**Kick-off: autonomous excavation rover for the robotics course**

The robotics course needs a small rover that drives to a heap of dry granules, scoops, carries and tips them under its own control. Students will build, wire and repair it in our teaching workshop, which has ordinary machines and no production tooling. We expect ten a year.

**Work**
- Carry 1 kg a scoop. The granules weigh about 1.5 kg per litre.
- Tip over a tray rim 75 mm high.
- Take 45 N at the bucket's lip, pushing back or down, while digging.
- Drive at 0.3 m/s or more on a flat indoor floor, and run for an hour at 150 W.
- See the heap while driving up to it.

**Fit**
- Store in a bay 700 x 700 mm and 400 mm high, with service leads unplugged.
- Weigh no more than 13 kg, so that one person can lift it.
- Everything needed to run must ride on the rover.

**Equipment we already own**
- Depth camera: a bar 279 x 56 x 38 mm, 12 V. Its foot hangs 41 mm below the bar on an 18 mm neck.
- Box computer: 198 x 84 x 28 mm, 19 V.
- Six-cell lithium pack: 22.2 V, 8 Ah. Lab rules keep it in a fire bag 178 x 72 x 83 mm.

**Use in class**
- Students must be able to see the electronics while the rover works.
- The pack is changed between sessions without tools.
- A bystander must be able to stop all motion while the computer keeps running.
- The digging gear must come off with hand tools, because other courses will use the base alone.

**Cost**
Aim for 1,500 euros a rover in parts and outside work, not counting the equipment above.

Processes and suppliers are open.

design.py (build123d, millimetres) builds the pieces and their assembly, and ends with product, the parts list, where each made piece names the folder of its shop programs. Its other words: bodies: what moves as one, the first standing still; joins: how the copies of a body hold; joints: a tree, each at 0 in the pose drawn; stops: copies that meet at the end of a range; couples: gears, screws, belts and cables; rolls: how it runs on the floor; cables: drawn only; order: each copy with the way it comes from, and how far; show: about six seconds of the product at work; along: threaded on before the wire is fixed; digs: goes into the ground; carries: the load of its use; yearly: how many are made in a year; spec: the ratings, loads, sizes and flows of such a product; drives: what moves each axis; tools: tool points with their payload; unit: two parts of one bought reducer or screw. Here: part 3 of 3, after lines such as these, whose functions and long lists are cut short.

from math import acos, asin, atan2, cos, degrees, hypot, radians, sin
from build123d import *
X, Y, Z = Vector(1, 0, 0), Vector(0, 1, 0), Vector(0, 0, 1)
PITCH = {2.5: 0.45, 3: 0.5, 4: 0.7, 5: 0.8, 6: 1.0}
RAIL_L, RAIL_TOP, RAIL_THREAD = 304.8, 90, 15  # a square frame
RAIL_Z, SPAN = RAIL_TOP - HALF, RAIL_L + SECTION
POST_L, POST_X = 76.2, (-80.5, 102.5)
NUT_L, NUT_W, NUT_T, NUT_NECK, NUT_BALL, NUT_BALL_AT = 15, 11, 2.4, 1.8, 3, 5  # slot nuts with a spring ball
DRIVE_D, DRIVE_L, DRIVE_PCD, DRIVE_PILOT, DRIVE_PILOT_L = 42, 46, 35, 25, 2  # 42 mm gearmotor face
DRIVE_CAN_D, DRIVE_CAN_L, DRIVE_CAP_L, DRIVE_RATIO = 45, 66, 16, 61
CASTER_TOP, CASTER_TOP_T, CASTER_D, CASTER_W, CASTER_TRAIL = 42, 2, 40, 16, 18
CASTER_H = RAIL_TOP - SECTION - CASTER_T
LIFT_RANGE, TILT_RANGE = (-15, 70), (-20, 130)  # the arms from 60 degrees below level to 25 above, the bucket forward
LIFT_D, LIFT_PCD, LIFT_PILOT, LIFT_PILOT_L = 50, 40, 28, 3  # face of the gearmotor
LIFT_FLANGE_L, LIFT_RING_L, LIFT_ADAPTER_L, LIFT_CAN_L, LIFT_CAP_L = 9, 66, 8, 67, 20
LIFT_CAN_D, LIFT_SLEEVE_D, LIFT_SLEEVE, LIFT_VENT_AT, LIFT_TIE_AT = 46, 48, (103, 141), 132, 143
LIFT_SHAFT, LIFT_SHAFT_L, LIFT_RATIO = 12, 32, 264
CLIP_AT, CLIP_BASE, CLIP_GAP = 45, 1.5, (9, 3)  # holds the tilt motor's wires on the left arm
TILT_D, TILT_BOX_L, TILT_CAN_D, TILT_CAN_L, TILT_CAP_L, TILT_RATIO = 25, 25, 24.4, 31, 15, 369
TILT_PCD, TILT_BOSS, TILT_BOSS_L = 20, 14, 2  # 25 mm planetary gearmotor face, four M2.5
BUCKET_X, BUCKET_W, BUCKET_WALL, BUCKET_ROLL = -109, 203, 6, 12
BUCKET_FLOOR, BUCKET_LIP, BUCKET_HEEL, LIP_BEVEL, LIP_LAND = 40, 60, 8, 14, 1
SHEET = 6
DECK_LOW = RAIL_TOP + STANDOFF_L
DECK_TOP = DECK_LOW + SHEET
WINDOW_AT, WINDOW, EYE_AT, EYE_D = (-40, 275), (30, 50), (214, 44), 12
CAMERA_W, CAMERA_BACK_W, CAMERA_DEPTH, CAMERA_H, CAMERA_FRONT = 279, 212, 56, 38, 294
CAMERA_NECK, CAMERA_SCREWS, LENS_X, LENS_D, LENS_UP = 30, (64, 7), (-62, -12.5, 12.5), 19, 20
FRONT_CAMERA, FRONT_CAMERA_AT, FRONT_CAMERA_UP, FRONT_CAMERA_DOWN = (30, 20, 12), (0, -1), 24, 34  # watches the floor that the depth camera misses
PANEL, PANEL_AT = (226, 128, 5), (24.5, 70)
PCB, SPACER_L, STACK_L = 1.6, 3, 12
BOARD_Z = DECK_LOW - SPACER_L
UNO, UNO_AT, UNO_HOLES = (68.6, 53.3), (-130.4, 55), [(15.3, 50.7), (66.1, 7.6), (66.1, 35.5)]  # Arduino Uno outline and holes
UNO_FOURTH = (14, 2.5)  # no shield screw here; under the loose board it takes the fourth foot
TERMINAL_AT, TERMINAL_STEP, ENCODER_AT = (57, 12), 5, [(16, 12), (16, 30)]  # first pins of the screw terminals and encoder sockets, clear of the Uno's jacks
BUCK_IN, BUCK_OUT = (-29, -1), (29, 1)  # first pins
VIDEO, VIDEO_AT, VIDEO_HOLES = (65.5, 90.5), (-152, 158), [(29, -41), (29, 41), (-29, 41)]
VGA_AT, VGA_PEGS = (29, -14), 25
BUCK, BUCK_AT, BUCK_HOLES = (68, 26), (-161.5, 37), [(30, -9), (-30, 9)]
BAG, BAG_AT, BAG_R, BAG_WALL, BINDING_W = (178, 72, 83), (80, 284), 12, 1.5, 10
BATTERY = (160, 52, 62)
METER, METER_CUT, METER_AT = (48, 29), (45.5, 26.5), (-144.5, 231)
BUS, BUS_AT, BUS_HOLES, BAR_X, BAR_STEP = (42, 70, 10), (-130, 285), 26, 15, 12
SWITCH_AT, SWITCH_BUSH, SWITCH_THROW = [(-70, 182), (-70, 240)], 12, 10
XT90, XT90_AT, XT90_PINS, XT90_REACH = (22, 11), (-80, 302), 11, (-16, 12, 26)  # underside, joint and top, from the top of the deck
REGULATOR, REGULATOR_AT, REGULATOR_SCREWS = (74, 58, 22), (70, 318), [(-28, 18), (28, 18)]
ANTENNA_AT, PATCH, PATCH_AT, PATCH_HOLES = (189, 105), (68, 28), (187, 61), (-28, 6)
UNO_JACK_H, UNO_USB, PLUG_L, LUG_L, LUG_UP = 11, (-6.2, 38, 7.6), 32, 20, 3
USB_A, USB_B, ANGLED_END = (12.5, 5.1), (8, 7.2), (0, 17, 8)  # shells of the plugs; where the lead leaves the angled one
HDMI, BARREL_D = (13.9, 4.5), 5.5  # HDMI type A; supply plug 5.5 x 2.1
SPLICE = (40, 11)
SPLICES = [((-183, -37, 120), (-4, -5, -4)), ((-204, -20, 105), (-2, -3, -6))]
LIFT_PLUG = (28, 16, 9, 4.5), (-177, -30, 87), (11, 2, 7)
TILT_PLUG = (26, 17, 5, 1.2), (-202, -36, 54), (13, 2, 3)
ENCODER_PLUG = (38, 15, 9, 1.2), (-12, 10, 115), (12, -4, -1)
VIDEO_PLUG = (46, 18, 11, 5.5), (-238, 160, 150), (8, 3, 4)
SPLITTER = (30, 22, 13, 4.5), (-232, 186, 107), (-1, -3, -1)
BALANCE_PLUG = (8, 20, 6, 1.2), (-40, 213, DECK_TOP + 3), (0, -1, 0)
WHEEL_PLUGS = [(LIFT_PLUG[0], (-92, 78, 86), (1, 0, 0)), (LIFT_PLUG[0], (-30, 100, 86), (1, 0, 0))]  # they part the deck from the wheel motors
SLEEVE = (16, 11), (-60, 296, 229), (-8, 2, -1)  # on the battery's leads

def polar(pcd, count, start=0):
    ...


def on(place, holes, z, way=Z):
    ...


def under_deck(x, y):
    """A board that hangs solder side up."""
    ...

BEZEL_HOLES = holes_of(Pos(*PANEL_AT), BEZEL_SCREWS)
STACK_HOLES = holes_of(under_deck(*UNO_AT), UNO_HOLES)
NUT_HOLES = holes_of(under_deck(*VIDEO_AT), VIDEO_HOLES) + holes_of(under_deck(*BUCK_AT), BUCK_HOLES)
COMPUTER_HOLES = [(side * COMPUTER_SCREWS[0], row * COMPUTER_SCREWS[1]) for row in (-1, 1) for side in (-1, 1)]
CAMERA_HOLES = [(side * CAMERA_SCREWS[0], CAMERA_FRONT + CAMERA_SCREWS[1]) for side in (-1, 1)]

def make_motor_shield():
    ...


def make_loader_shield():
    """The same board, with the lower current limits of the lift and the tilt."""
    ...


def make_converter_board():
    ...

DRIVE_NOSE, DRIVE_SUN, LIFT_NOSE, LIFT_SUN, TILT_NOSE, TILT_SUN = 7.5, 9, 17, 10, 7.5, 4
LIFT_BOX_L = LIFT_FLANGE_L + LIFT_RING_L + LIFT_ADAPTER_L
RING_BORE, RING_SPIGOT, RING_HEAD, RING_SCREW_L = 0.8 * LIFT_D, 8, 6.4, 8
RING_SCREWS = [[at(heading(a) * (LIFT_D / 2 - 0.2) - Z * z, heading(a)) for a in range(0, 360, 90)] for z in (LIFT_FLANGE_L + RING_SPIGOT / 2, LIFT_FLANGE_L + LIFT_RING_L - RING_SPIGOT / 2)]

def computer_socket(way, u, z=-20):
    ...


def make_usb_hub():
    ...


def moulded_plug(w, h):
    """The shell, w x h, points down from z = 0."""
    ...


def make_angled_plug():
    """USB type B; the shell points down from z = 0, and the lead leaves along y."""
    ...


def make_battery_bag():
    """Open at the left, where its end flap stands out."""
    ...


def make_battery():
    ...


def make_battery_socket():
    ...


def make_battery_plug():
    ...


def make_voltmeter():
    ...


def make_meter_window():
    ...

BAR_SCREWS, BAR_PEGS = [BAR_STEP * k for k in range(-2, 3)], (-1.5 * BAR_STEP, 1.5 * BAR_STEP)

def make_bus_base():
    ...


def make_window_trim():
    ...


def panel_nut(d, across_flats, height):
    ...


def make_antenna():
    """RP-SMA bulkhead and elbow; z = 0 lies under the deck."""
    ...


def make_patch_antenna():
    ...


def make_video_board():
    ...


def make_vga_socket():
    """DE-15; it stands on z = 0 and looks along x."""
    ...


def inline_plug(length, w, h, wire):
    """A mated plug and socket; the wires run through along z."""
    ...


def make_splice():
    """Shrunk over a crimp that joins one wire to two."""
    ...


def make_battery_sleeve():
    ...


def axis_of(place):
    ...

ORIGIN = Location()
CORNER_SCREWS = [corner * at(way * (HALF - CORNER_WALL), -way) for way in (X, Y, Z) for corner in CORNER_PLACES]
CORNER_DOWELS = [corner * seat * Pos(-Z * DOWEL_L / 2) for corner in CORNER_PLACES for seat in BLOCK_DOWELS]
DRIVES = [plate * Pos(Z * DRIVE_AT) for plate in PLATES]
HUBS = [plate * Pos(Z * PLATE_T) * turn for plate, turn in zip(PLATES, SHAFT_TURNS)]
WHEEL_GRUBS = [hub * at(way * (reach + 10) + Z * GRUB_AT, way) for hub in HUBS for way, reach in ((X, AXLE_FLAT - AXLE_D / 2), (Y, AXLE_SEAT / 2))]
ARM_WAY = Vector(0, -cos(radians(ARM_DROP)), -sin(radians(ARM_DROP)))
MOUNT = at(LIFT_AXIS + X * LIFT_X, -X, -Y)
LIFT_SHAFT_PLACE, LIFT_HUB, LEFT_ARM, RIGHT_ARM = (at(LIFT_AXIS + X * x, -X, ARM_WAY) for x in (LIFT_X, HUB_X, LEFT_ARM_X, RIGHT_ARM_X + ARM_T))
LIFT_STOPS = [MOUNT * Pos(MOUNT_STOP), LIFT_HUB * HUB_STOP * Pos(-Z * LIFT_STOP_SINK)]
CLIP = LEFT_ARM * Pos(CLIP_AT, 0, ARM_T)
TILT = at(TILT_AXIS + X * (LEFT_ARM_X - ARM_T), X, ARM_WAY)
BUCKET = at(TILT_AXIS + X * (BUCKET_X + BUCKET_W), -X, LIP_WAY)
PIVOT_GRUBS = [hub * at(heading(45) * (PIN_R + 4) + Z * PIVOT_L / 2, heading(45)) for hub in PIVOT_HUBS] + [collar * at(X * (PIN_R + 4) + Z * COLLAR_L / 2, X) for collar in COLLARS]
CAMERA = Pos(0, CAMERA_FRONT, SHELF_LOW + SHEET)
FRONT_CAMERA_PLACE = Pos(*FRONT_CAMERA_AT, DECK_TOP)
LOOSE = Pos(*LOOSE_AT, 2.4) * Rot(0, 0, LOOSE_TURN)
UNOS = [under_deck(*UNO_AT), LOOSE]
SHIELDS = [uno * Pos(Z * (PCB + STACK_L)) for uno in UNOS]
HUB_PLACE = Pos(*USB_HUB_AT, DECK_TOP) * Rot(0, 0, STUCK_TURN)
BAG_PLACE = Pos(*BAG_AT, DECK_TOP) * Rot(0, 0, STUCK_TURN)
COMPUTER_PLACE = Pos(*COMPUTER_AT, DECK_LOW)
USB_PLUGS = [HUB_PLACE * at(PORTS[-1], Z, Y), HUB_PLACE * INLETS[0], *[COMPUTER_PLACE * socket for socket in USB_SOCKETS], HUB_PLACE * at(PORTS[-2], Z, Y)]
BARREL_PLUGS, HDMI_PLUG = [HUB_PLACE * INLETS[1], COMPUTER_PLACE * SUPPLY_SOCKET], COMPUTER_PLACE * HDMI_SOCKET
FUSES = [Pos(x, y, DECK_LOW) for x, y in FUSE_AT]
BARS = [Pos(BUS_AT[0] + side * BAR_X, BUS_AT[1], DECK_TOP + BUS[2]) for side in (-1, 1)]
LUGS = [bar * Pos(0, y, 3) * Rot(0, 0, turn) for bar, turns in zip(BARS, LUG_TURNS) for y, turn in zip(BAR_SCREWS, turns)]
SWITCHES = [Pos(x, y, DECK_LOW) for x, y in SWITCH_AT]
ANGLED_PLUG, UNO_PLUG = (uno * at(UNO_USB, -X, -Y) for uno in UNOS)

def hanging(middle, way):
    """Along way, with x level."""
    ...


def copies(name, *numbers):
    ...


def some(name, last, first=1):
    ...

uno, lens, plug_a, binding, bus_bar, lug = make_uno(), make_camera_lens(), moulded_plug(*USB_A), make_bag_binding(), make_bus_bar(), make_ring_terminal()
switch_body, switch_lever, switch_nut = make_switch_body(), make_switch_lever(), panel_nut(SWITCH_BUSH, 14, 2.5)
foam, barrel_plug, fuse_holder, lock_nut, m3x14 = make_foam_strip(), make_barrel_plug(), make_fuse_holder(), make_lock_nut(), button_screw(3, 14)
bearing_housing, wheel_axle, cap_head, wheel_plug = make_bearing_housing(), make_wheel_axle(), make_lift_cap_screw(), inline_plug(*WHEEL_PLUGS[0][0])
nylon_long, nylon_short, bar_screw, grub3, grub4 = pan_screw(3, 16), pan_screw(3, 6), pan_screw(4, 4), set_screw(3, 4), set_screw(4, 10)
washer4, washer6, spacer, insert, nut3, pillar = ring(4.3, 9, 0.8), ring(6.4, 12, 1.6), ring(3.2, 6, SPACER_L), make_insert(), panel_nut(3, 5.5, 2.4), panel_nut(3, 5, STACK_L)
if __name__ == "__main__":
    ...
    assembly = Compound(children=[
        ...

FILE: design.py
        SHIELDS[0] * make_motor_shield(),  # Motor shield-1
        SHIELDS[1] * make_loader_shield(),  # Loader shield-1
        under_deck(*VIDEO_AT) * make_video_board(),  # Video board-1
        under_deck(*VIDEO_AT) * Pos(*VGA_AT, PCB) * make_vga_socket(),  # VGA socket-1
        under_deck(*BUCK_AT) * make_converter_board(),  # Converter board-1
        *[place * spacer for place in on(ORIGIN, STACK_HOLES + NUT_HOLES, BOARD_Z)],  # Spacer
        *[place * nylon_long for place in on(ORIGIN, STACK_HOLES + NUT_HOLES, DECK_TOP)],  # Board screw
        *[place * nut3 for place in on(ORIGIN, NUT_HOLES, BOARD_Z - PCB, -Z)],  # Board nut
        *[place * Rot(0, 0, 30) * pillar for place in on(UNOS[0], UNO_HOLES, PCB) + on(LOOSE, [*UNO_HOLES, UNO_FOURTH], PCB)],  # Pillar
        *[place * nylon_short for place in on(SHIELDS[0], UNO_HOLES, PCB) + on(SHIELDS[1], UNO_HOLES, PCB) + on(LOOSE, [*UNO_HOLES, UNO_FOURTH], 0, -Z)],  # Shield screw
        HUB_PLACE * make_usb_hub(),  # USB hub-1
        *[place * plug_a for place in USB_PLUGS],  # USB plug
        *[place * barrel_plug for place in BARREL_PLUGS],  # Supply plug
        HDMI_PLUG * moulded_plug(*HDMI),  # HDMI plug-1
        UNO_PLUG * moulded_plug(*USB_B),  # Arduino plug-1
        ANGLED_PLUG * make_angled_plug(),  # Angled plug-1
        BAG_PLACE * make_battery_bag(),  # Battery bag-1
        *[BAG_PLACE * Pos(X * side * (BAG[0] - BINDING_W) / 2) * binding for side in (-1, 1)],  # Bag binding
        BAG_PLACE * Pos(Z * BAG_WALL) * make_battery(),  # Battery-1
        Pos(*XT90_AT, DECK_TOP) * make_battery_socket(),  # Battery socket-1
        Pos(*XT90_AT, DECK_TOP) * make_battery_plug(),  # Battery plug-1
        Pos(*METER_AT, DECK_TOP) * make_voltmeter(),  # Voltmeter-1
        Pos(*METER_AT, DECK_TOP + 1) * make_meter_window(),  # Meter window-1
        Pos(*BUS_AT, DECK_TOP) * make_bus_base(),  # Bus base-1
        *[place * bus_bar for place in BARS],  # Bus bar
        *[place * lug for place in LUGS[:5]],  # Minus terminal
        *[place * lug for place in LUGS[6:]],  # Plus terminal
        *[place * Pos(Z * (0 if place is LUGS[5] else 0.8)) * bar_screw for place in LUGS],  # Terminal screw
        FUSES[0] * fuse_holder,  # Main fuse-1
        FUSES[1] * fuse_holder,  # Logic fuse-1
        Pos(*WINDOW_AT, DECK_TOP) * make_window_trim(),  # Window trim-1
        *[place * switch_body for place in SWITCHES],  # Switch body
        *[place * Pos(Z * 10) * Rot(SWITCH_THROW, 0, 0) * switch_lever for place in SWITCHES],  # Switch lever
        *[place * Pos(Z * SHEET) * switch_nut for place in SWITCHES],  # Switch nut
        Pos(*ANTENNA_AT, DECK_LOW) * make_antenna(),  # Antenna-1
        Pos(*ANTENNA_AT, DECK_TOP) * panel_nut(6.35, 8, 2),  # Antenna nut-1
        Pos(*PATCH_AT, DECK_LOW) * make_patch_antenna(),  # Patch antenna-1
        hanging(*SPLICES[0]) * make_splice(),  # Plus splice-1
        hanging(*SPLICES[1]) * make_splice(),  # Minus splice-1
        hanging(*LIFT_PLUG[1:]) * inline_plug(*LIFT_PLUG[0]),  # Lift plug-1
        hanging(*TILT_PLUG[1:]) * inline_plug(*TILT_PLUG[0]),  # Tilt plug-1
        hanging(*ENCODER_PLUG[1:]) * inline_plug(*ENCODER_PLUG[0]),  # Encoder plug-1
        hanging(*VIDEO_PLUG[1:]) * inline_plug(*VIDEO_PLUG[0]),  # Video plug-1
        hanging(*SPLITTER[1:]) * inline_plug(*SPLITTER[0]),  # Camera splitter-1
        hanging(*BALANCE_PLUG[1:]) * inline_plug(*BALANCE_PLUG[0]),  # Balance plug-1
        *[hanging(*plug[1:]) * wheel_plug for plug in WHEEL_PLUGS],  # Wheel plug
        hanging(*SLEEVE[1:]) * make_battery_sleeve(),  # Battery sleeve-1
    ])


# ---------------------------------------------------------------- product
def made(name, material, finish):
    return {name: {"folder": name.lower().replace(" ", "_"), "material": material, "finish": finish}}


def bought(what, finish, grams=None, **more):
    return {"bought": what, "finish": finish, **({"grams": grams} if grams else {}), **more}


def tapped(d, holes, z_from, z_to):
    return [{"male": False, "d": d, "pitch": PITCH[d], "from": [x, y, z_from], "to": [x, y, z_to]} for x, y in holes]


def radial(places):
    return [{"male": False, "d": 3, "pitch": PITCH[3], "from": list((place * Pos(-Z * (LIFT_D - RING_BORE) / 2)).position),
             "to": list((place * Pos(-Z * (RING_SCREW_L + 2))).position)} for place in places]


def thread(male, d, pitch, z_from, z_to):
    return [{"male": male, "d": d, "pitch": pitch, "from": [0, 0, z_from], "to": [0, 0, z_to]}]


def put(names, way=None, travel=30, **more):
    names = [names] if isinstance(names, str) else names
    return {"put": names, **({"from": list(way), "travel": travel} if way is not None else {}), **more}


def drive_in(name, places, travel, first=1):
    """Screws or plugs that each come along their own axis."""
    return [put(f"{name}-{first + k}", axis_of(place), travel) for k, place in enumerate(places)]


def group(name, steps, way, travel):
    return [{"group": name, "steps": steps}, put("@" + name, way, travel)]


def hinge(name, base, moves, point, axis, **more):
    return {"name": name, "type": "hinge", "on": base, "moves": moves, "at": list(point), "axis": list(axis), **more}


AL, BLACK, WHITE, STEEL = "aluminium 6061-T6", "black plastic", "white plastic", "zinc steel"
DRIVE_UNIT = "planetary gearbox 61:1 with brushed motor 24 V 35 W and Hall encoder, 42 mm"
LIFT_UNIT = "planetary gearbox 264:1 with brushed motor 24 V 30 W and Hall encoder, 50 mm"
TILT_UNIT = "planetary gearbox 369:1 for 2.5 N m, with brushed motor 24 V 6 W and Hall encoder, 25 mm"
CASTER_UNIT, CAMERA_UNIT, SWITCH_UNIT = "swivel caster, wheel 40 x 16, 25 kg", "Kinect depth camera 12 V 12 W", "toggle switch 30 V 20 A"
BAG_UNIT, BUS_UNIT, METER_UNIT = "fire bag for a battery pack", "dual bus bar 2 x 5 screws, 100 A", "panel voltmeter 4.5 to 30 V"
VIDEO_UNIT = "HDMI display controller module 12 V 6 W"
ARM_UP = list(LIFT_HUB.y_axis.direction)
LIFT_PARTS = ["Lift flange-1", *some("Lift bearing", 2), "Lift ring-1", "Lift adapter-1", "Lift motor-1", "Lift sleeve-1", "Lift rotor-1", "Lift encoder-1", *some("Lift cap screw", 2), "Lift output-1"]
TILT_CASE = ["Tilt gearbox-1", "Tilt motor-1", "Tilt encoder-1"]


def corner_steps(n, way):
    pins = [put(some("Corner dowel", 4 * n - k, 4 * n - k - 1), axis_of(CORNER_DOWELS[4 * n - k - 1]), 10) for k in (2, 0)]
    return group(f"corner {n}", [put(f"Corner block-{n}"), *pins], way, 30)


def wheel_body(n):
    return ([f"{name}-{n}" for name in ("Wheel hub", "Wheel axle", "Drive output", "Wheel rim", "Tyre")] + copies("Wheel bearing inner", n, n + 2)
            + some("Wheel set screw", 2 * n, 2 * n - 1) + some("Wheel screw", 6 * n, 6 * n - 5))

def wheel_steps(n, side, out):
    unit = [f"Drive {part}-{n}" for part in ("gearbox", "output", "motor", "rotor", "encoder")]
    bearings = [put([f"Wheel bearing outer-{k}", f"Wheel bearing inner-{k}"], way, 40) for k, way in ((n, out), (n + 2, -out))]
    return [*group(f"{side} drive", [put(f"Drive plate-{n}"), *group(f"{side} axle", [put(f"Wheel axle-{n}"), *bearings], -out, 45), put(f"Bearing housing-{n}", -out, 35),
                                     put(unit, -out), put(some("Drive motor screw", 4 * n, 4 * n - 3), out, 50)], out, 170),
            put(some("Drive plate screw", 2 * n, 2 * n - 1), out), put(f"Wheel hub-{n}", out, 35), *drive_in("Wheel set screw", WHEEL_GRUBS[2 * n - 2:2 * n], 25, 2 * n - 1),
            *group(f"{side} wheel", [put(f"Wheel rim-{n}"), put(f"Tyre-{n}", -out, 35)], out, 20), put(some("Wheel screw", 6 * n, 6 * n - 5), out, 45)]


def port(place, point=(0, 0, 0), way=Z, across=(0, 0, 0), body="frame"):
    """Where a lead meets a terminal or passes a plug, in the coordinates of place: it runs along way, and its wires lie across apart."""
    start, ahead, beside = ((place * Pos(Vector(point) + Vector(step))).position for step in ((0, 0, 0), way, across))
    return body, start, (ahead - start).normalized(), beside - start


def on_arms(*points):
    return [("arms", Vector(point), None, None) for point in points]


def over_lift(y):
    """A slack loop to the lift axis, then along the left arm through its clip."""
    return [port(CLIP, (x, y, z), X, Y * 1.3, "arms") for x, z in ((4 - CLIP_AT, 13), (-4, CLIP_BASE + CLIP_GAP[1] / 2), (4, CLIP_BASE + CLIP_GAP[1] / 2))]


def through(plug, pitch=0, x=0):
    """The two mouths of an inline plug."""
    (length, *_), middle, way = plug
    return [port(hanging(middle, way), (x, 0, end * length / 2), Z, X * pitch) for end in (-1, 1)]


def lead(d, colours, *way):
    """One wire of each colour, side by side, from port to port past plain (x, y, z) points."""
    stops = [stop if len(stop) == 4 else ("frame", Vector(stop), None, None) for stop in way]
    chords = [(b[1] - a[1]).normalized() for a, b in zip(stops, stops[1:])]
    wires, side = [[] for _ in colours], stops[0][3]
    for (body, point, along, across), before, after in zip(stops, chords[:1] + chords, chords + chords[-1:]):
        trend = (before + after).normalized()
        along = trend if along is None else along if along.dot(trend) > 0 else -along
        if across is not None:
            side = across
        elif len(colours) > 1:
            side = (side - along * side.dot(along)).normalized() * (d + 0.1)
        for k, wire in enumerate(wires):
            wire.append([body, [round(v, 1) for v in point + side * (k - (len(colours) - 1) / 2)], [round(v, 3) for v in along]])
    return [{"d": d, "finish": colour, "through": wire} for colour, wire in zip(colours, wires)]


RED, DARK, GREY, PALE, YELLOW, GREEN, BLUE = (f"{colour} plastic" for colour in ("#c8323c", "#18181a", "#8a8c90", "#e8e6e0", "#d8b83a", "#3d8f5a", "#3c9fc0"))
TWIN, ENCODER = (RED, DARK), (BLUE, GREEN, YELLOW, PALE)
DECK_PLACE = Pos(Z * DECK_TOP)
MINUS, PLUS = ([port(lug, (LUG_L, 0, LUG_UP), X) for lug in bar] for bar in (LUGS[:5], LUGS[5:]))
SOCKET_PINS = [port(DECK_PLACE, (XT90_AT[0] + side * XT90_PINS / 2, XT90_AT[1], XT90_REACH[0])) for side in (1, -1)]
MAIN_FUSE, LOGIC_FUSE = ([port(fuse, (0, y, -26)) for y in (34, 14)] for fuse in FUSES)
MOTOR_SWITCH, MAIN_SWITCH = ([port(switch, (0, y, -28)) for y in (9, -9)] for switch in SWITCHES)
METER_PINS = [port(DECK_PLACE, (METER_AT[0] + x, METER_AT[1], -20)) for x in (3, -3)]
REGULATOR_IN = [port(Pos(*REGULATOR_AT, DECK_LOW), (-REGULATOR[0] / 2, y, -9), X) for y in (-3, 3)]
CONVERTER_IN = [port(under_deck(*BUCK_AT), (BUCK_IN[0] - 3, BUCK_IN[1] - y, PCB + 3), X) for y in (0, TERMINAL_STEP)]
CONVERTER_OUT = [port(under_deck(*BUCK_AT), (BUCK_OUT[0] + 3, BUCK_OUT[1] + TERMINAL_STEP / 2, PCB + z), X, -Y * TERMINAL_STEP) for z in (1.5, 3, 4.5)]
PLUS_SPLICE, MINUS_SPLICE = ([through((SPLICE, *splice), x=x) for x in (-1.5, 1.5)] for splice in SPLICES)
HUB_TOP, HUB_FRONT, FOR_CAMERA, FOR_LOADER, FOR_HUB, FOR_TETHER, FOR_FRONT, FOR_VIDEO = (port(plug, Z * PLUG_L) for plug in [*USB_PLUGS, HDMI_PLUG])
HUB_SUPPLY, COMPUTER_SUPPLY = (port(plug, Z * PLUG_L, Z, X * pitch) for plug, pitch in zip(BARREL_PLUGS, (1.5, -2.2)))


def terminal(shield, first, last=None):
    """Screw terminals of a motor shield, counted from 0: A1, A2, supply plus, supply minus, B1, B2."""
    middle = first if last is None else (first + last) / 2
    return port(SHIELDS[shield], (TERMINAL_AT[0] + 3, TERMINAL_AT[1] + middle * TERMINAL_STEP, PCB + 3), X, Y * TERMINAL_STEP)


def encoder_socket(shield, n):
    return port(SHIELDS[shield], (ENCODER_AT[n][0], ENCODER_AT[n][1] + 3.75, PCB + 3), Z, Y * 2.5)


def motor_end(place, d, z, way, pitch, body="frame"):
    """Where the wires leave the side of a gearmotor, z behind its face."""
    return port(place, way * (d / 2) - Z * z, way, Z * pitch, body)


DRIVE_BACK, LIFT_BACK, TILT_BACK = DRIVE_L + DRIVE_CAN_L, LIFT_BOX_L + LIFT_CAN_L, TILT_BOX_L + TILT_CAN_L
SUPPLY_LEADS = [
    *lead(3.5, TWIN, port(BAG_PLACE, (-BATTERY[0] / 2, -12, 34), X, Y * 4), (-27, 284, 224), *through(SLEEVE, 3.6),
          port(DECK_PLACE, (*XT90_AT, XT90_REACH[2]), Z, -X * XT90_PINS)),
    *lead(1.2, (RED, PALE, YELLOW, GREEN, BLUE, GREY, DARK), port(BAG_PLACE, (-BATTERY[0] / 2, -18, 42), X, Y * 1.3), (-22, 264, 225), (-36, 240, 208), *through(BALANCE_PLUG, 2.3)),
    *lead(3, [RED], SOCKET_PINS[0], (-95, 292, 140), (-140, 296, 134), MAIN_FUSE[0]),
    *lead(3, [RED], MAIN_FUSE[1], (-142, 272, 134), (-90, 256, 132), MAIN_SWITCH[0]),
    *lead(2.5, [RED], MAIN_SWITCH[1], (-85, 229, 137), LOGIC_FUSE[1]),
    *lead(2, [RED], LOGIC_FUSE[0], (-82, 258, 138), (-52, 266, 156), (-49, 270, 184), (-66, 273, 201), PLUS[1]),
    *lead(3, [DARK], SOCKET_PINS[1], (-95, 320, 150), (-118, 354, 158), (-135, 366, 184), MINUS[4]),
    *lead(2.5, [RED], MAIN_SWITCH[1], (-68, 211, 133), MOTOR_SWITCH[0]),
    *lead(2.5, [RED], MOTOR_SWITCH[1], (-90, 160, 132), (-160, 90, 122), (-181, 44, 130), (-176, 2, 142), *PLUS_SPLICE[0], (-207, -56, 86), (-218, -38, 58), (-242, -42, 38),
          (-272, -38, 22), (-308, -20, 20), terminal(1, 2)),
    *lead(2.5, [RED], *PLUS_SPLICE[1], (-216, -60, 102), (-240, -44, 108), (-255, -8, 118), (-254, 36, 126), (-228, 68, 144), terminal(0, 2)),
    *lead(2.5, [DARK], MINUS[0], (-132, 228, 202), (-95, 240, 203), (-62, 254, 207), (-44, 256, 186), (-46, 235, 130), (-120, 165, 118), (-192, 68, 122), (-196, 12, 132), *MINUS_SPLICE[0],
          (-218, -30, 68), (-246, -26, 38), (-282, -18, 24), (-306, -8, 20), terminal(1, 3)),
    *lead(2.5, [GREY], *MINUS_SPLICE[1], (-223, -30, 73), (-236, -13, 93), (-231, 28, 120), (-220, 66, 140), terminal(0, 3)),
    *lead(1.6, [RED], PLUS[2], (-62, 285, 201), (-50, 283, 184), (-52, 262, 128), (-100, 130, 134), (-112, 56, 160), CONVERTER_IN[0]),
    *lead(1.6, [DARK], MINUS[1], port(ORIGIN, (-172.6, 273, 209.6)), (-160, 274, 221), (-70, 280, 212), (-46, 280, 184), (-49, 260, 126), (-98, 128, 132), (-110, 52, 158), CONVERTER_IN[1]),
    *lead(2, [RED], PLUS[3], (-88, 332, 208), (-84, 362, 190), (-70, 345, 158), (0, 317, 166), REGULATOR_IN[0]),
    *lead(2, [DARK], MINUS[3], (-167, 322, 210), (-146, 344, 216), (-110, 364, 192), (-80, 350, 156), (0, 323, 166), REGULATOR_IN[1]),
    *lead(1.6, [RED], PLUS[4], (-116, 348, 204), (-124, 360, 184), (-130, 335, 160), (-138, 256, 150), METER_PINS[0]),
    *lead(1.6, [DARK], MINUS[2], port(ORIGIN, (-172.6, 285, 209.6)), (-164, 306, 222), (-148, 360, 196), (-142, 338, 160), (-145, 256, 150), METER_PINS[1]),
    *lead(2, TWIN, port(Pos(*REGULATOR_AT, DECK_LOW), (0, -REGULATOR[1] / 2, -9), Y, X * 2.2), COMPUTER_SUPPLY),
    *lead(1.4, TWIN, CONVERTER_OUT[0], (-208, 56, 172), (-206, 104, 172), port(under_deck(*VIDEO_AT), (VIDEO[0] / 2, -35, PCB + 1), X, Y * 2.5)),
    *lead(1.4, TWIN, CONVERTER_OUT[1], (-206, 44, 158), (-170, 110, 134), (-60, 250, 120), (-32, 272, 160), (-30, 262, 188), (-20, 234, 197), HUB_SUPPLY),
    *lead(1.4, TWIN, CONVERTER_OUT[2], (-204, 42, 158), (-212, 80, 122), (-250, 140, 96), through(SPLITTER, 1.5, -6)[1]),
]
MOTOR_LEADS = [
    *lead(1.6, TWIN, terminal(0, 0, 1), (-201, 69, 148), (-180, 70, 118), (-142, 72, 102), *through(WHEEL_PLUGS[0], 5), (-50, 62, 82), motor_end(DRIVES[0], DRIVE_CAN_D, DRIVE_BACK - 3, Y, 2)),
    *lead(1.6, TWIN, terminal(0, 4, 5), (-201, 90, 148), (-178, 88, 116), (-110, 96, 96), *through(WHEEL_PLUGS[1], 5), (30, 70, 84), motor_end(DRIVES[1], DRIVE_CAN_D, DRIVE_BACK - 3, Y, 2)),
    *lead(1.2, ENCODER, encoder_socket(0, 0), (-138, 52, 116), (-112, 32, 100), (-46, 42, 86), motor_end(DRIVES[0], DRIVE_CAN_D, DRIVE_BACK + 8, Y, 1.3)),
    *lead(1.2, ENCODER, encoder_socket(0, 1), (-134, 80, 122), (-80, 66, 104), (14, 46, 82), motor_end(DRIVES[1], DRIVE_CAN_D, DRIVE_BACK + 8, Y, 1.3)),
    *lead(2, TWIN, terminal(1, 0, 1), (-322, -14, 20), (-292, -28, 26), (-250, -28, 44), (-214, -33, 66), through(LIFT_PLUG, 5)[0]),
    *lead(4.5, [GREY], *through(LIFT_PLUG), (-146, -18, 106), (-122, 10, 122), (-92, 36, 143), (-36, 26, 143), (4, 0, 136), (36, -4, 126), motor_end(MOUNT, LIFT_CAN_D, LIFT_BACK - 2, -X, 0)),
    *lead(1.2, ENCODER, encoder_socket(1, 0), (-312, 50, 46), (-290, 8, 44), (-262, -18, 36), (-218, -22, 56), (-178, -19, 74), (-142, -17, 97), (-120, 14, 104), (-92, 36, 112), (-58, 30, 118),
          *through(ENCODER_PLUG, 2.5)),
    *lead(1.2, ENCODER, through(ENCODER_PLUG, 2.5)[1], (50, -6, 114), motor_end(MOUNT, LIFT_SLEEVE_D, LIFT_BACK + 10, -X, 1.3)),
    *lead(1.2, TWIN, terminal(1, 4, 5), (-311, -24, 18), (-324, -56, 4), (-294, -69, 4), (-264, -58, 16), (-238, -44, 42), *through(TILT_PLUG, 2.1, 4.2)),
    *lead(1.2, TWIN, through(TILT_PLUG, 2.1, 4.2)[1], *over_lift(2.6), *on_arms((-145, -92, 70), (-160, -88, 46)), motor_end(TILT, TILT_CAN_D, TILT_BACK - 2, Y, 1.3, "arms")),
    *lead(1.2, ENCODER, encoder_socket(1, 1), (-296, 44, 46), (-283, 2, 40), (-266, -28, 30), (-238, -39, 42), *through(TILT_PLUG, 2.1, -2.1)),
    *lead(1.2, ENCODER, through(TILT_PLUG, 2.1, -2.1)[1], *over_lift(-1.3), *on_arms((-143, -89, 68), (-166, -84, 40)), motor_end(TILT, TILT_D, TILT_BACK + 7, Y, 1.3, "arms")),
]
SIGNAL_LEADS = [
    *lead(4.5, [DARK], port(CAMERA, (0, CAMERA_NECK + 42, -21), Y), (-4, 390, 272), (-20, 388, 176), (-110, 380, 140), (-188, 360, 140), (-205, 322, 140), (-207, 280, 140), (-224, 246, 130),
          *through(SPLITTER), (-232, 136, 97), (-192, 114, 102), (-60, 84, 124), (6, 90, 150), FOR_CAMERA),
    *lead(5.5, [DARK], FOR_VIDEO, (-30, 88, 150), (-130, 98, 110), (-216, 80, 126), (-254, 98, 130), (-273, 126, 132), *through(VIDEO_PLUG),
          port(under_deck(*VIDEO_AT), (33.5, 14, PCB + 3), X)),
    *lead(2.5, [PALE], port(under_deck(*VIDEO_AT), (-32, 12, PCB + 1.3), X), (-106, 162, 166), (-100, 128, 154), (-74, 106, 156), port(Pos(*PANEL_AT, DECK_LOW), (-82, 34, -PANEL[2]))),
    *lead(4, [DARK], port(UNO_PLUG, Z * PLUG_L), (-266, 132, 14), (-238, 142, 34), (-202, 132, 74), (-170, 134, 104), (-90, 112, 122), (-44, 96, 148), FOR_LOADER),
    *lead(3.5, [DARK], HUB_FRONT, (-16, 209, 197), (-28, 238, 200), (-40, 272, 197), (-46, 298, 170), (-26, 302, 153), FOR_HUB),
    *lead(3.5, [DARK], HUB_TOP, (150, 200, 258), (196, 200, 222), (218, 196, 178), (190, 170, 138), (-50, 104, 130), (-98, 94, 132), port(ANGLED_PLUG, ANGLED_END, Y)),
    *lead(3, [DARK], port(FRONT_CAMERA_PLACE, (FRONT_CAMERA[0] / 2, 0, FRONT_CAMERA_UP), X), (52, -1, 197), (94, 0, 190), (132, 3, 190), (150, 28, 190), (151, 70, 190), (151, 112, 190),
          (146, 146, 198), (130, 166, 228), (122, 188, 258), FOR_FRONT),  # round the display, not across it
    *lead(1.8, [DARK], port(Pos(*ANTENNA_AT, DECK_LOW), -Z * 20), (188, 122, 146), (180, 154, 154), port(COMPUTER_PLACE * computer_socket(X, -30))),
    *lead(1.8, [DARK], port(Pos(*PATCH_AT, DECK_LOW), (-14, 0, -PCB)), (174, 80, 156), (178, 130, 154), (178, 162, 158), port(COMPUTER_PLACE * computer_socket(X, -20))),
    *lead(2.5, [DARK], FOR_TETHER, (212, 178, 165), (218, 160, 190), (207, 160, 258), (192, 158, 318), (175, 156, 358), (196, 156, 375), (239, 160, 340), (213, 164, 315),
          (180, 164, 351), (166, 162, 416), (153, 160, 457)),  # the tether; a tug draws its plug
]

product = {
    "name": "Autonomous excavation rover",
    "yearly": 10,
    "pieces": {
        **made("Rail", "aluminium 6063-T6", "aluminium"), **made("Post", "aluminium 6063-T6", "aluminium"), **made("Corner block", AL, "aluminium"),
        **made("Joining plate", AL, "aluminium"), **made("Standoff", AL, "aluminium"), **made("Caster plate", AL, "aluminium"),
        **made("Drive plate", AL, "aluminium"), **made("Wheel hub", AL, "aluminium"), **made("Wheel rim", "PETG", WHITE),
        **made("Bearing housing", AL, "aluminium"), **made("Wheel axle", "stainless steel 303", "stainless steel"),
        **made("Lift mount", AL, "aluminium"), **made("Idle plate", "MDF", "MDF"), **made("Lift hub", AL, "aluminium"),
        **made("Left arm", AL, "#55575c anodised"), **made("Right arm", AL, "#55575c anodised"), **made("Bucket", "PETG", "#484a50 plastic"),
        **made("Tilt axle", "stainless steel 303", "stainless steel"), **made("Tilt bush", "phosphor bronze", "bronze"),
        **made("Tilt hub", "alloy steel 42CrMo4", "blackened steel"), **made("Pivot hub", AL, "aluminium"), **made("Pivot bush", "phosphor bronze", "bronze"),
        **made("Collar", "stainless steel 303", "stainless steel"), **made("Lift pin", "stainless steel 303", "stainless steel"), **made("Tilt pin", "stainless steel 303", "stainless steel"),
        **made("Deck", "acrylic", "clear"), **made("Upright", "acrylic", "clear"), **made("Shelf", "acrylic", "clear"), **made("Display frame", "PETG", WHITE),
        **made("Motor shield", "FR4", "#1c7a4a plastic"), **made("Loader shield", "FR4", "#1c7a4a plastic"), **made("Converter board", "FR4", "#27408b plastic"),
        "Drive gearbox": bought(DRIVE_UNIT, "blackened steel", 150, threads=tapped(4, polar(DRIVE_PCD, 4, 45), 0, 1.5 - DRIVE_NOSE)),
        "Drive output": bought(DRIVE_UNIT, "steel", 130), "Drive motor": bought(DRIVE_UNIT, "blackened steel", 200),
        "Drive rotor": bought(DRIVE_UNIT, "copper", 130), "Drive encoder": bought(DRIVE_UNIT, BLACK, 15),
        "Lift flange": bought(LIFT_UNIT, "aluminium", 65, threads=tapped(5, polar(LIFT_PCD, 4, 45), 0, 1 - LIFT_FLANGE_L) + radial(RING_SCREWS[0])),
        "Lift bearing": bought(LIFT_UNIT, "steel", 6), "Lift ring": bought(LIFT_UNIT, "blackened steel", 350),
        "Lift ring screw": bought("countersunk screw M3 x 8, cross recess", STEEL, 0.5, threads=thread(True, 3, PITCH[3], -2, -RING_SCREW_L)),  # the gearbox comes with them fitted
        "Lift adapter": bought(LIFT_UNIT, "aluminium", 55, threads=radial(RING_SCREWS[1])), "Lift output": bought(LIFT_UNIT, "steel", 385), "Lift motor": bought(LIFT_UNIT, STEEL, 210),
        "Lift sleeve": bought(LIFT_UNIT, "#4a4d55 paint", 35), "Lift rotor": bought(LIFT_UNIT, "copper", 140), "Lift encoder": bought(LIFT_UNIT, "#34363c plastic", 18),
        "Lift cap screw": bought(LIFT_UNIT, STEEL, 0.2), "Lift spacer": bought("steel distance ring 12 x 15 x 7", "steel", 3),
        "Tilt gearbox": bought(TILT_UNIT, "steel", 25, threads=tapped(2.5, polar(TILT_PCD, 4, 45), 0, 1.5 - TILT_NOSE)),
        "Tilt output": bought(TILT_UNIT, "steel", 22), "Tilt motor": bought(TILT_UNIT, STEEL, 35), "Tilt rotor": bought(TILT_UNIT, "copper", 20), "Tilt encoder": bought(TILT_UNIT, BLACK, 5),
        "Snap ring": bought("snap ring SW 15 for a 15 shaft, 1.75 x 1.2", "blackened steel", 0.8, material="spring steel", flexible=True),
        "Tyre": bought("block-tread tyre 78 x 26", "black rubber", 45, material="rubber NR"),
        "Caster top": bought(CASTER_UNIT, STEEL, 45), "Caster fork": bought(CASTER_UNIT, STEEL, 55), "Caster wheel": bought(CASTER_UNIT, "black rubber", 25),
        "Wheel bearing outer": {"bought": "BEARING 6802"}, "Wheel bearing inner": {"bought": "BEARING 6802"},
        "Key": bought("parallel key DIN 6885 A 4x4x16", "steel", 2), "Cable tie": bought("cable tie 4.8 x 200", WHITE, 1, material="PA6", flexible=True),
        "Camera bar": bought(CAMERA_UNIT, BLACK, 420, threads=tapped(3, [(x, y - CAMERA_FRONT) for x, y in CAMERA_HOLES], 0, 8)),  # longer screws in two holes of its case
        "Camera lens": bought(CAMERA_UNIT, "#4b5657 plastic", 1), "Camera foot": bought(CAMERA_UNIT, BLACK, 150),
        "Front camera": bought("USB camera 5 V 1 W, view 60 x 45 degrees, on a self-adhesive swivel foot", BLACK, 25),
        "Display": bought("LCD panel 4 W, outline 226 x 128", "#2b333c plastic", 190), "Foam strip": bought("self-adhesive foam tape 4 x 1.5", BLACK, 0.1, material="foam"),
        "Computer": bought("box computer 19 V 45 W, air-cooled by its own fan", "#1e1f22 paint", 620, threads=tapped(3, COMPUTER_HOLES, 0, -8)),
        "Regulator": bought("buck-boost DC-DC converter module, 18 to 30 V in, 19 V 5 A out", "aluminium", 170, threads=tapped(3, REGULATOR_SCREWS, 0, -8)),
        "Arduino": bought("Arduino Uno module 5 V", "#3f93b0 plastic", 25), "Video board": bought(VIDEO_UNIT, "#2fa57c plastic", 38), "VGA socket": bought(VIDEO_UNIT, "#2a63c8 plastic", 7),
        "USB hub": bought("USB hub, 7 ports, 12 V", BLACK, 85), "USB plug": bought("moulded USB type A plug", BLACK, 6),
        "Supply plug": bought("moulded barrel plug 5.5 x 2.1", BLACK, 4), "HDMI plug": bought("moulded HDMI plug", BLACK, 8),
        "Cable clip": bought("self-adhesive cable clip 12 x 12", WHITE, 0.4, material="PA6"), "Window trim": bought("edge trim for 6 mm sheet", "clear", 2, material="PA6"),
        "Battery bag": bought(BAG_UNIT, "#9a9ca6 paint", 90, material="cloth"), "Bag binding": bought(BAG_UNIT, BLACK, 4, material="webbing"),
        "Battery": bought("lithium polymer pack 6S 22.2 V 8 Ah with protection and thermistor", "#2c6b4a plastic", 1100),
        "Battery socket": bought("XT90 panel socket 40 A", "#c79a2e plastic", 9), "Battery plug": bought("XT90 plug 40 A", "#c79a2e plastic", 7),
        "Balance plug": bought("JST XH plug, 7 ways", WHITE, 1), "Arduino plug": bought("moulded USB type B plug", BLACK, 7), "Angled plug": bought("moulded USB type B plug, angled", WHITE, 6),
        "Plus splice": bought("crimp splice in a red shrink sleeve", "#b5492f plastic", 3), "Minus splice": bought("crimp splice in a black shrink sleeve", BLACK, 3),
        "Lift plug": bought("keyed inline plug and socket, 2 ways, 15 A", "#d2483c plastic", 6), "Tilt plug": bought("keyed inline plug and socket, 6 ways, 3 A", BLACK, 2),
        "Encoder plug": bought("keyed inline plug and socket, 4 ways", WHITE, 4), "Video plug": bought("HDMI plug and coupling", BLACK, 14),
        "Camera splitter": bought("moulded Y junction for USB and 12 V", BLACK, 9), "Wheel plug": bought("keyed inline plug and socket, 2 ways, 15 A", WHITE, 6),
        "Battery sleeve": bought("green shrink sleeve 12", "#1d6b5c plastic", 1),
        "Voltmeter": bought(METER_UNIT, BLACK, 17), "Meter window": bought(METER_UNIT, "#1f8a55 plastic", 1),
        "Bus base": bought(BUS_UNIT, BLACK, 45), "Bus bar": bought(BUS_UNIT, "#d8c9a0 paint", 17, material="brass", threads=tapped(4, [(0, y) for y in BAR_SCREWS], 3, 0)),
        "Minus terminal": bought("insulated ring terminal M4", "#2445a8 plastic", 1, material="copper"), "Plus terminal": bought("insulated ring terminal for M4", "#c8324a plastic", 1, material="copper"),
        "Main fuse": bought("blade fuse holder with fuse 32 V 20 A", "#b4552d plastic", 18), "Logic fuse": bought("blade fuse holder with fuse 32 V 5 A", "#8f8a82 plastic", 18),
        "Switch body": bought(SWITCH_UNIT, STEEL, 24, threads=thread(True, SWITCH_BUSH, 0.75, 0, 12)), "Switch lever": bought(SWITCH_UNIT, "chrome", 4),
        "Switch nut": bought("panel nut M12 x 0.75", "chrome", 1, threads=thread(False, SWITCH_BUSH, 0.75, 0, 2.5)),
        "Antenna": bought("2.4 GHz rod antenna on an RP-SMA bulkhead", WHITE, 12, threads=thread(True, 6.35, 0.7, 0, 10)),
        "Antenna nut": bought("SMA nut 1/4-36", "brass", 0.4, threads=thread(False, 6.35, 0.7, 0, 2)), "Patch antenna": bought("printed dipole antenna 2.4 GHz", "#e0b49c paint", 6),
        "Slot nut": bought("slot nut M5 with spring ball, for 1 inch T-slot section", STEEL, 4, threads=tapped(5, [(0, 0)], NUT_NECK, -NUT_T)),
        "Spacer": bought("nylon spacer 6 x 3.2 x 3", WHITE, 0.1, material="PA6"), "Pivot spacer": bought("nylon spacer 10 x 6.2 x 4", BLACK, 0.2, material="PA6"),
        "Pillar": bought("nylon hexagon pillar M3 x 12", WHITE, 0.2, material="PA6", threads=tapped(3, [(0, 0)], 0, STACK_L)),
        **{name: bought(size, WHITE, material="PA6") for name, size in (("Board screw", "ISO7045 M3x16"), ("Shield screw", "ISO7045 M3x6"), ("Board nut", "ISO4032 M3"))},
        **{name: bought(size, "blackened steel") for name, size in (
            ("Corner screw", "ISO7380 M6x16"), ("Deck screw", "ISO7380 M6x20"), ("Plate screw", "ISO7380 M5x10"), ("Mount screw", "ISO7380 M5x12"), ("Drive plate screw", "ISO7380 M5x20"),
            ("Caster screw", "ISO7380 M4x6"), ("Wheel screw", "ISO7380 M4x35"), ("Drive motor screw", "ISO4762 M4x40"), ("Tilt screw", "ISO7380 M3x8"), ("Pivot screw", "ISO7380 M3x12"),
            ("Unit screw", "ISO7380 M3x12"), ("Tab screw", "ISO7380 M3x14"), ("Bridge screw", "ISO4762 M3x16"),
            ("Wheel set screw", "ISO4026 M4x10"), ("Tilt motor screw", "ISO4762 M2.5x14"), ("Pivot set screw", "ISO4026 M3x4"))},
        **{name: {"bought": size} for name, size in (
            ("Clamp screw", "ISO4762 M5x20"), ("Arm screw", "ISO4762 M4x14"), ("Terminal screw", "ISO7045 M4x4"), ("Arm washer", "ISO7089 M4"), ("Deck washer", "ISO7089 M6"), ("Nut", "ISO10511 M3"),
            ("Corner dowel", "ISO2338 3x12"), ("Lift stop pin", "ISO2338 8x22"), ("Tilt stop pin", "ISO2338 6x40"))},
        "Insert": bought("INSERT M3x4", "brass"),
    },
    "bodies": {
        "frame": [],  # also the loader's driver, which lies loose on the floor and is towed by its leads, and the plugs that hang in the leads
        "left wheel": wheel_body(1), "right wheel": wheel_body(2), "left rotor": ["Drive rotor-1"], "right rotor": ["Drive rotor-2"],
        "caster fork": ["Caster fork-1"], "caster wheel": ["Caster wheel-1"],
        "arms": ["Lift output-1", "Key-1", "Lift hub-1", "Clamp screw-1", "Left arm-1", *some("Arm washer", 4), *some("Arm screw", 4), *TILT_CASE, *some("Tilt motor screw", 4),
                 "Lift spacer-1", "Lift stop pin-2", "Tilt axle-1", "Snap ring-1", "Cable clip-1", "Right arm-1", "Pivot hub-1", *some("Pivot screw", 4), "Lift pin-1", "Collar-1", *copies("Pivot set screw", 1, 3), "Pivot bush-2"],
        "lift rotor": ["Lift rotor-1"],
        "bucket": ["Bucket-1", "Tilt output-1", "Tilt hub-1", "Tilt bush-1", *some("Tilt screw", 4), *some("Insert", 9, 6), "Tilt stop pin-1", "Pivot spacer-1",
                   "Pivot hub-2", *some("Pivot screw", 8, 5), "Tilt pin-1", "Collar-2", *copies("Pivot set screw", 2, 4)],
        "tilt rotor": ["Tilt rotor-1"],
        "motor switch": ["Switch lever-1"], "main switch": ["Switch lever-2"],
    },
    "joins": [  # screws and set screws that run in metal on the frame, the wheels and the loader go in with medium threadlocker
        *[[f"Corner dowel-{k + 1}", f"Corner block-{k // 4 + 1}", "press"] for k in range(len(CORNER_DOWELS))],
        ["Lift stop pin-1", "Lift mount-1", "press"], ["Lift stop pin-2", "Lift hub-1", "press"], ["Tilt stop pin-1", "Bucket-1", "glue"],
        ["Tilt bush-1", "Bucket-1", "glue"],  # slow epoxy: the hub is screwed down while it is wet, and the bush is held against the hub until it sets
        ["Snap ring-1", "Tilt axle-1", "snap"],  # with the hub and the right arm off, the bucket slides toward the left arm and bares the groove
        *[[race, f"Wheel axle-{n}", "press"] for n in (1, 2) for race in copies("Wheel bearing inner", n, n + 2)], *[[f"Tyre-{n}", f"Wheel rim-{n}", "glue"] for n in (1, 2)],
        ["Pivot bush-1", "Idle plate-1", "glue"], ["Pivot bush-2", "Right arm-1", "glue"], ["Lift hub-1", "Lift output-1", "clamp"], ["Cable tie-1", "Lift motor-1", "tie"],
        ["Cable clip-1", "Left arm-1", "glue"], ["Window trim-1", "Deck-1", "glue"], ["Front camera-1", "Deck-1", "glue"], *[[strip, "Display frame-1", "glue"] for strip in some("Foam strip", 2)],
        ["Voltmeter-1", "Deck-1", "snap"], ["Meter window-1", "Voltmeter-1", "glue"], *[[edge, "Battery bag-1", "sew"] for edge in some("Bag binding", 2)],
        *[[f"Insert-{n}", "Display frame-1" if n <= len(BEZEL_HOLES) else "Bucket-1", "press"] for n in range(1, 10)],  # knurled, and melted in with a hot tip
        ["USB hub-1", "Deck-1", "glue"], ["Battery bag-1", "Deck-1", "glue"], ["Battery-1", "Battery bag-1", "glue"],  # self-adhesive hook-and-loop tape that parts by hand
        # Plugs are held by the springs of their contacts and come out by hand
        *[[plug, "USB hub-1", "press"] for plug in (*some("USB plug", 2), "USB plug-7", "Supply plug-1")], *[[plug, "Computer-1", "press"] for plug in (*some("USB plug", 6, 3), "Supply plug-2", "HDMI plug-1")],
        ["Arduino plug-1", "Arduino-2", "press"], ["Angled plug-1", "Arduino-1", "press"], ["Battery plug-1", "Battery socket-1", "press"],
        ["VGA socket-1", "Video board-1", "press"], *[[bar, "Bus base-1", "press"] for bar in some("Bus bar", 2)],
    ],
    "joints": [
        hinge("left wheel", "frame", "left wheel", HUBS[0].position, X), hinge("right wheel", "frame", "right wheel", HUBS[1].position, X),
        hinge("left rotor", "frame", "left rotor", (DRIVES[0] * Pos(-Z * DRIVE_L)).position, X), hinge("right rotor", "frame", "right rotor", (DRIVES[1] * Pos(-Z * DRIVE_L)).position, X),
        hinge("caster swivel", "frame", "caster fork", (0, SPAN, CASTER_H - 8), Z), hinge("caster wheel", "caster fork", "caster wheel", (0, SPAN + CASTER_TRAIL, CASTER_D / 2), X),
        hinge("lift", "frame", "arms", MOUNT.position, -X, range=list(LIFT_RANGE)),
        hinge("lift rotor", "frame", "lift rotor", (MOUNT * Pos(-Z * LIFT_BOX_L)).position, -X),
        hinge("tilt", "arms", "bucket", TILT.position, X, range=list(TILT_RANGE)),
        hinge("tilt rotor", "arms", "tilt rotor", (TILT * Pos(-Z * TILT_BOX_L)).position, X),
        *[hinge(name, "frame", name, (place * Pos(Z * 10)).position, -X, range=[0, 2 * SWITCH_THROW], holds_by=[f"Switch body-{n}", f"Switch lever-{n}"])
          for n, name, place in zip((1, 2), ("motor switch", "main switch"), SWITCHES)],
    ],
    # After power-up the loader finds its zeros at a crawl, by the rise in motor current: down until it stalls, 60 degrees up, tip to the stop, level, down to the stop.
    "stops": [{"joint": "lift", "at": LIFT_RANGE[0], "between": ["Lift stop pin-2", "Lift stop pin-1"]}, {"joint": "tilt", "at": TILT_RANGE[1], "between": ["Tilt stop pin-1", "Left arm-1"]}],
    "couples": [
        {"follows": "left rotor", "drive": "left wheel", "ratio": DRIVE_RATIO, "between": ["Drive rotor-1", "Drive output-1"], "unit": True},
        {"follows": "right rotor", "drive": "right wheel", "ratio": DRIVE_RATIO, "between": ["Drive rotor-2", "Drive output-2"], "unit": True},
        {"follows": "lift rotor", "drive": "lift", "ratio": LIFT_RATIO, "between": ["Lift rotor-1", "Lift output-1"], "unit": True},
        {"follows": "tilt rotor", "drive": "tilt", "ratio": TILT_RATIO, "between": ["Tilt rotor-1", "Tilt output-1"], "unit": True},
    ],
    "drives": [  # peak: at each bridge's current limit, which is set to what its gearbox bears
        {"joint": "left wheel", "by": ["Drive motor-1", "Drive rotor-1"], "rated": 1.8, "peak": 3, "speed": 600},
        {"joint": "right wheel", "by": ["Drive motor-2", "Drive rotor-2"], "rated": 1.8, "peak": 3, "speed": 600},
        {"joint": "lift", "by": ["Lift motor-1", "Lift rotor-1"], "rated": 10, "peak": 15, "speed": 90},
        {"joint": "tilt", "by": ["Tilt motor-1", "Tilt rotor-1"], "rated": 2.5, "peak": 4, "speed": 90},
    ],
    "tools": [{"on": "Bucket-1", "at": list((BUCKET * Pos(10, BUCKET_WALL - BUCKET_FLOOR, BUCKET_W / 2)).position), "payload_kg": 1}],
    "rolls": {"along": [0, -1, 0], "wheels": [["left wheel", "Tyre-1"], ["right wheel", "Tyre-2"], ["caster wheel", "Caster wheel-1"]]},
    "digs": ["Bucket-1"],
    "carries": [{"on": ["Bucket-1"], "newtons": 10}],
    # Supply rails
    #   22.2 V, 13 A at most: battery, XT90, main fuse of 20 A, main switch; all returns meet at the minus bar.
    #   22.2 V, 4 A: main switch, logic fuse of 5 A, plus bar. It feeds the voltmeter, the converter board and the regulator.
    #   22.2 V, 9 A: main switch, motor switch, splice, both shields. The motor switch is the stop: it cuts all four drives and leaves the computer running.
    #   With it open, a suppressor diode on each shield takes what the motors feed back.
    #   19 V, 5 A: regulator to computer.   12 V, 3 A: converter board to video board, USB hub and camera.   5 V, 0.5 A each: USB to the two Arduinos and their encoders, and to the front camera.
    # Drivers and inputs (each bridge limits its current by itself and reports it to the Arduino; there are no brakes, and the only fan is the computer's own)
    #   Left and right wheel: bridges A and B of the motor shield, through the wheel plugs; 1.9 A rated, limit 3.2 A. Their encoders go to its two sockets.
    #   Lift: bridge A of the loader shield, through the red plug; 1.3 A rated, limit 1.8 A at 9 N m an ampere. Its encoder goes through the white plug to the first socket.
    #   Tilt: bridge B and the second socket of the loader shield, through the black plug and along the left arm; 0.4 A rated, limit 0.6 A at 7 N m an ampere.
    #   A motor that stays at its limit for two seconds is switched off.
    "cables": [*SUPPLY_LEADS, *MOTOR_LEADS, *SIGNAL_LEADS],
    "order": [
        put("Rail-1"), put(copies("Slot nut", 1, 2, 3, 6, 7, 8), X, RAIL_L),
        *corner_steps(1, -X), *corner_steps(2, X), *drive_in("Corner screw", CORNER_SCREWS[:1], 40), *drive_in("Corner screw", CORNER_SCREWS[5:6], 40, 6),
        put(copies("Rail", 2, 3), Y), put(copies("Corner screw", 2, 5), -Y, 40), put(some("Slot nut", 16, 13), Y, RAIL_L),
        *group("rear rail", [put("Rail-4"), put(copies("Slot nut", 11, 12), X, RAIL_L), *corner_steps(3, X), *corner_steps(4, -X),
                             put("Corner screw-3", X, 40), put("Corner screw-8", -X, 40)], Y, 30),
        put(copies("Corner screw", 4, 7), Y, 40),
        put(some("Post", 2), Z), put(copies("Slot nut", 4, 5, 9, 10, 17, 18, 19, 20), Z, POST_L), put(some("Joining plate", 2), Y), put(some("Plate screw", 10), Y, 15),
        put("Caster plate-1", -Z), put(copies("Plate screw", 11, 12), -Z, 15), put(["Caster top-1", "Caster fork-1", "Caster wheel-1"], -Z), put(some("Caster screw", 4), -Z, 60),
        *wheel_steps(1, "left", -X), *wheel_steps(2, "right", X),
        *group("lift unit", [put(LIFT_PARTS), *drive_in("Lift ring screw", [MOUNT * place for row in RING_SCREWS for place in row], 12),
                             put("Cable tie-1", in_place="tied"), *group("lift mount", [put("Lift mount-1"), put("Lift stop pin-1", -X, 10)], -X, 40),
                             put(some("Mount screw", 8, 5), -X, 15), put("Lift spacer-1", -X, 35), put("Key-1", ARM_WAY, 10)], -Y, 60),
        put(some("Mount screw", 2), -X, 15),
        *group("lift hub", [put("Lift hub-1"), put("Lift stop pin-2", axis_of(LIFT_STOPS[1]), 15)], -X, 40), put("Clamp screw-1", ARM_UP),
        *group("left arm", [put("Left arm-1"), put([*TILT_CASE, "Tilt output-1", "Tilt rotor-1"], -X), put("Tilt axle-1", X, 20), put(some("Tilt motor screw", 4), X, 50),
                            put("Cable clip-1", -X, 10)], -X, 20),
        put(some("Arm washer", 4), -X, 10), put(some("Arm screw", 4), -X, 20),
        *group("bucket", [put("Bucket-1"), put(some("Insert", 9, 6), X, 10), put("Tilt bush-1", -X), put("Tilt stop pin-1", -X),
                          put("Pivot hub-2", -X, 10), put(some("Pivot screw", 8, 5), X, 15), put("Tilt pin-1", -X, 55), *drive_in("Pivot set screw", PIVOT_GRUBS[1:2], 12, 2)], X, 45),
        put("Snap ring-1", X, 10), put("Tilt hub-1", X, 50), put(some("Tilt screw", 4), X, 15), put("Pivot spacer-1", X, 40),
        *group("right arm", [put("Right arm-1"), put("Pivot bush-2", X, 10), put("Pivot hub-1", X, 10), put(some("Pivot screw", 4), -X, 15),
                             put("Lift pin-1", -X, 40), *drive_in("Pivot set screw", PIVOT_GRUBS[:1], 12)], X, 40),
        *group("idle plate", [put("Idle plate-1"), put("Pivot bush-1", X, 10)], X, 22), put(copies("Mount screw", 3, 4), X, 15),
        put(some("Collar", 2), X, 25), *drive_in("Pivot set screw", PIVOT_GRUBS[2:], 12, 3),
        put(some("Standoff", 4), Z), put(some("Corner screw", 12, 9), -Z, 40),

        *group("deck", [
            put("Deck-1"),
            *group("display", [put("Display frame-1"), put(some("Insert", 5), Z, 10), put(some("Foam strip", 2), Z, 10), put("Display-1", Z, 10)], -Z, 20), put(some("Unit screw", 5), Z, 15),
            put(["Computer-1", "Regulator-1", "Patch antenna-1", "Main fuse-1", "Logic fuse-1", "Antenna-1"], -Z), put(some("Unit screw", 11, 6), Z, 15),
            put(["Battery socket-1", "Window trim-1"], Z), put(some("Tab screw", 6), Z, 20), put(some("Nut", 6), -Z, 10), put("Antenna nut-1", Z, 10),
            put(some("Board screw", 8), Z, 20), put(some("Spacer", 8), -Z, 15), put(["Arduino-1", "Video board-1", "VGA socket-1", "Converter board-1"], -Z, 15),
            put(some("Board nut", 5), -Z, 10), put(some("Pillar", 3), -Z, 15), put("Motor shield-1", -Z, 15), put(some("Shield screw", 3), -Z, 10),
            put("Angled plug-1", path=[list(X * 9.5), list(-Z * 40)]),
            *[put([f"Switch body-{n}", f"Switch lever-{n}"], -Z, 35) for n in (1, 2)], put(some("Switch nut", 2), Z, 35),
            put(["Voltmeter-1", "Meter window-1"], Z),
            put(["Bus base-1", *some("Bus bar", 2)], Z), put(copies("Bridge screw", 9, 10), Z), put(copies("Nut", 7, 8), -Z, 10),
            put(some("Minus terminal", 5) + some("Plus terminal", 4), Z), put(some("Terminal screw", 10), Z, 10),
            put(some("Upright", 2), Z), put(some("Bridge screw", 4), -Z, 20)], Z, 60),
        put(some("Deck washer", 4), Z, 10), put(some("Deck screw", 4), Z, 25),
        put(["USB hub-1", "Front camera-1"], Z), *drive_in("USB plug", USB_PLUGS, 12), *drive_in("Supply plug", BARREL_PLUGS, 12), *drive_in("HDMI plug", [HDMI_PLUG], 12),
        *group("camera", [put("Shelf-1"), put(["Camera bar-1", "Camera foot-1", *some("Camera lens", 3)], -Y, 80), put(copies("Unit screw", 12, 13), -Z, 15)], Z, 50),
        put(some("Bridge screw", 8, 5), Z, 20),
        {"group": "battery", "steps": [put(["Battery bag-1", *some("Bag binding", 2)]), put("Battery-1", -BAG_PLACE.x_axis.direction, BAG[0])]},
        put("@battery", path=[list(Z * 4), list(Y * 150)]),  # it is changed from the rear, with no tool
        *group("loader driver", [put("Arduino-2"), put(some("Pillar", 7, 4), Z, 15), put(some("Shield screw", 10, 7), -Z, 10),
                                 put("Loader shield-1", Z, 15), put(some("Shield screw", 6, 4), Z, 10)], Z, 30),
        *drive_in("Arduino plug", [UNO_PLUG], 12), put(["Encoder plug-1", "Video plug-1"], Z, 15), put("Camera splitter-1", -X, 40),
        put(["Lift plug-1", "Tilt plug-1"], -Y, 40), put(["Plus splice-1", "Minus splice-1"], -Y, 60), put(["Battery plug-1", "Balance plug-1", "Battery sleeve-1"], Z),
        put(some("Wheel plug", 2), Y, 40),
    ],
    "show": [
        {"move": {"lift": LIFT_RANGE[0]}, "seconds": 0.6},
        {"move": {"roll": 120}, "seconds": 1.2},
        {"move": {"lift": 5, "tilt": -15}, "seconds": 0.7},
        {"move": {"lift": 65, "tilt": 40, "roll": 0}, "seconds": 1.5},
        {"move": {"tilt": TILT_RANGE[1]}, "seconds": 1.1},
        {"move": {"lift": 0, "tilt": 0}, "seconds": 1.5},
    ],
    "spec": {"grams": 11000, "volts": 22.2, "watts": 150, "run_hours": 1,
             # Digging: the tyres slip, or the rover tips, at about 45 N
             "loads": [{"on": "Bucket-1", "newtons": 45, "way": list(way), "at": list((BUCKET * Pos(BUCKET_LIP - LIP_BEVEL, 3 - BUCKET_FLOOR, BUCKET_W / 2)).position)} for way in (Y, -Z)]},
}
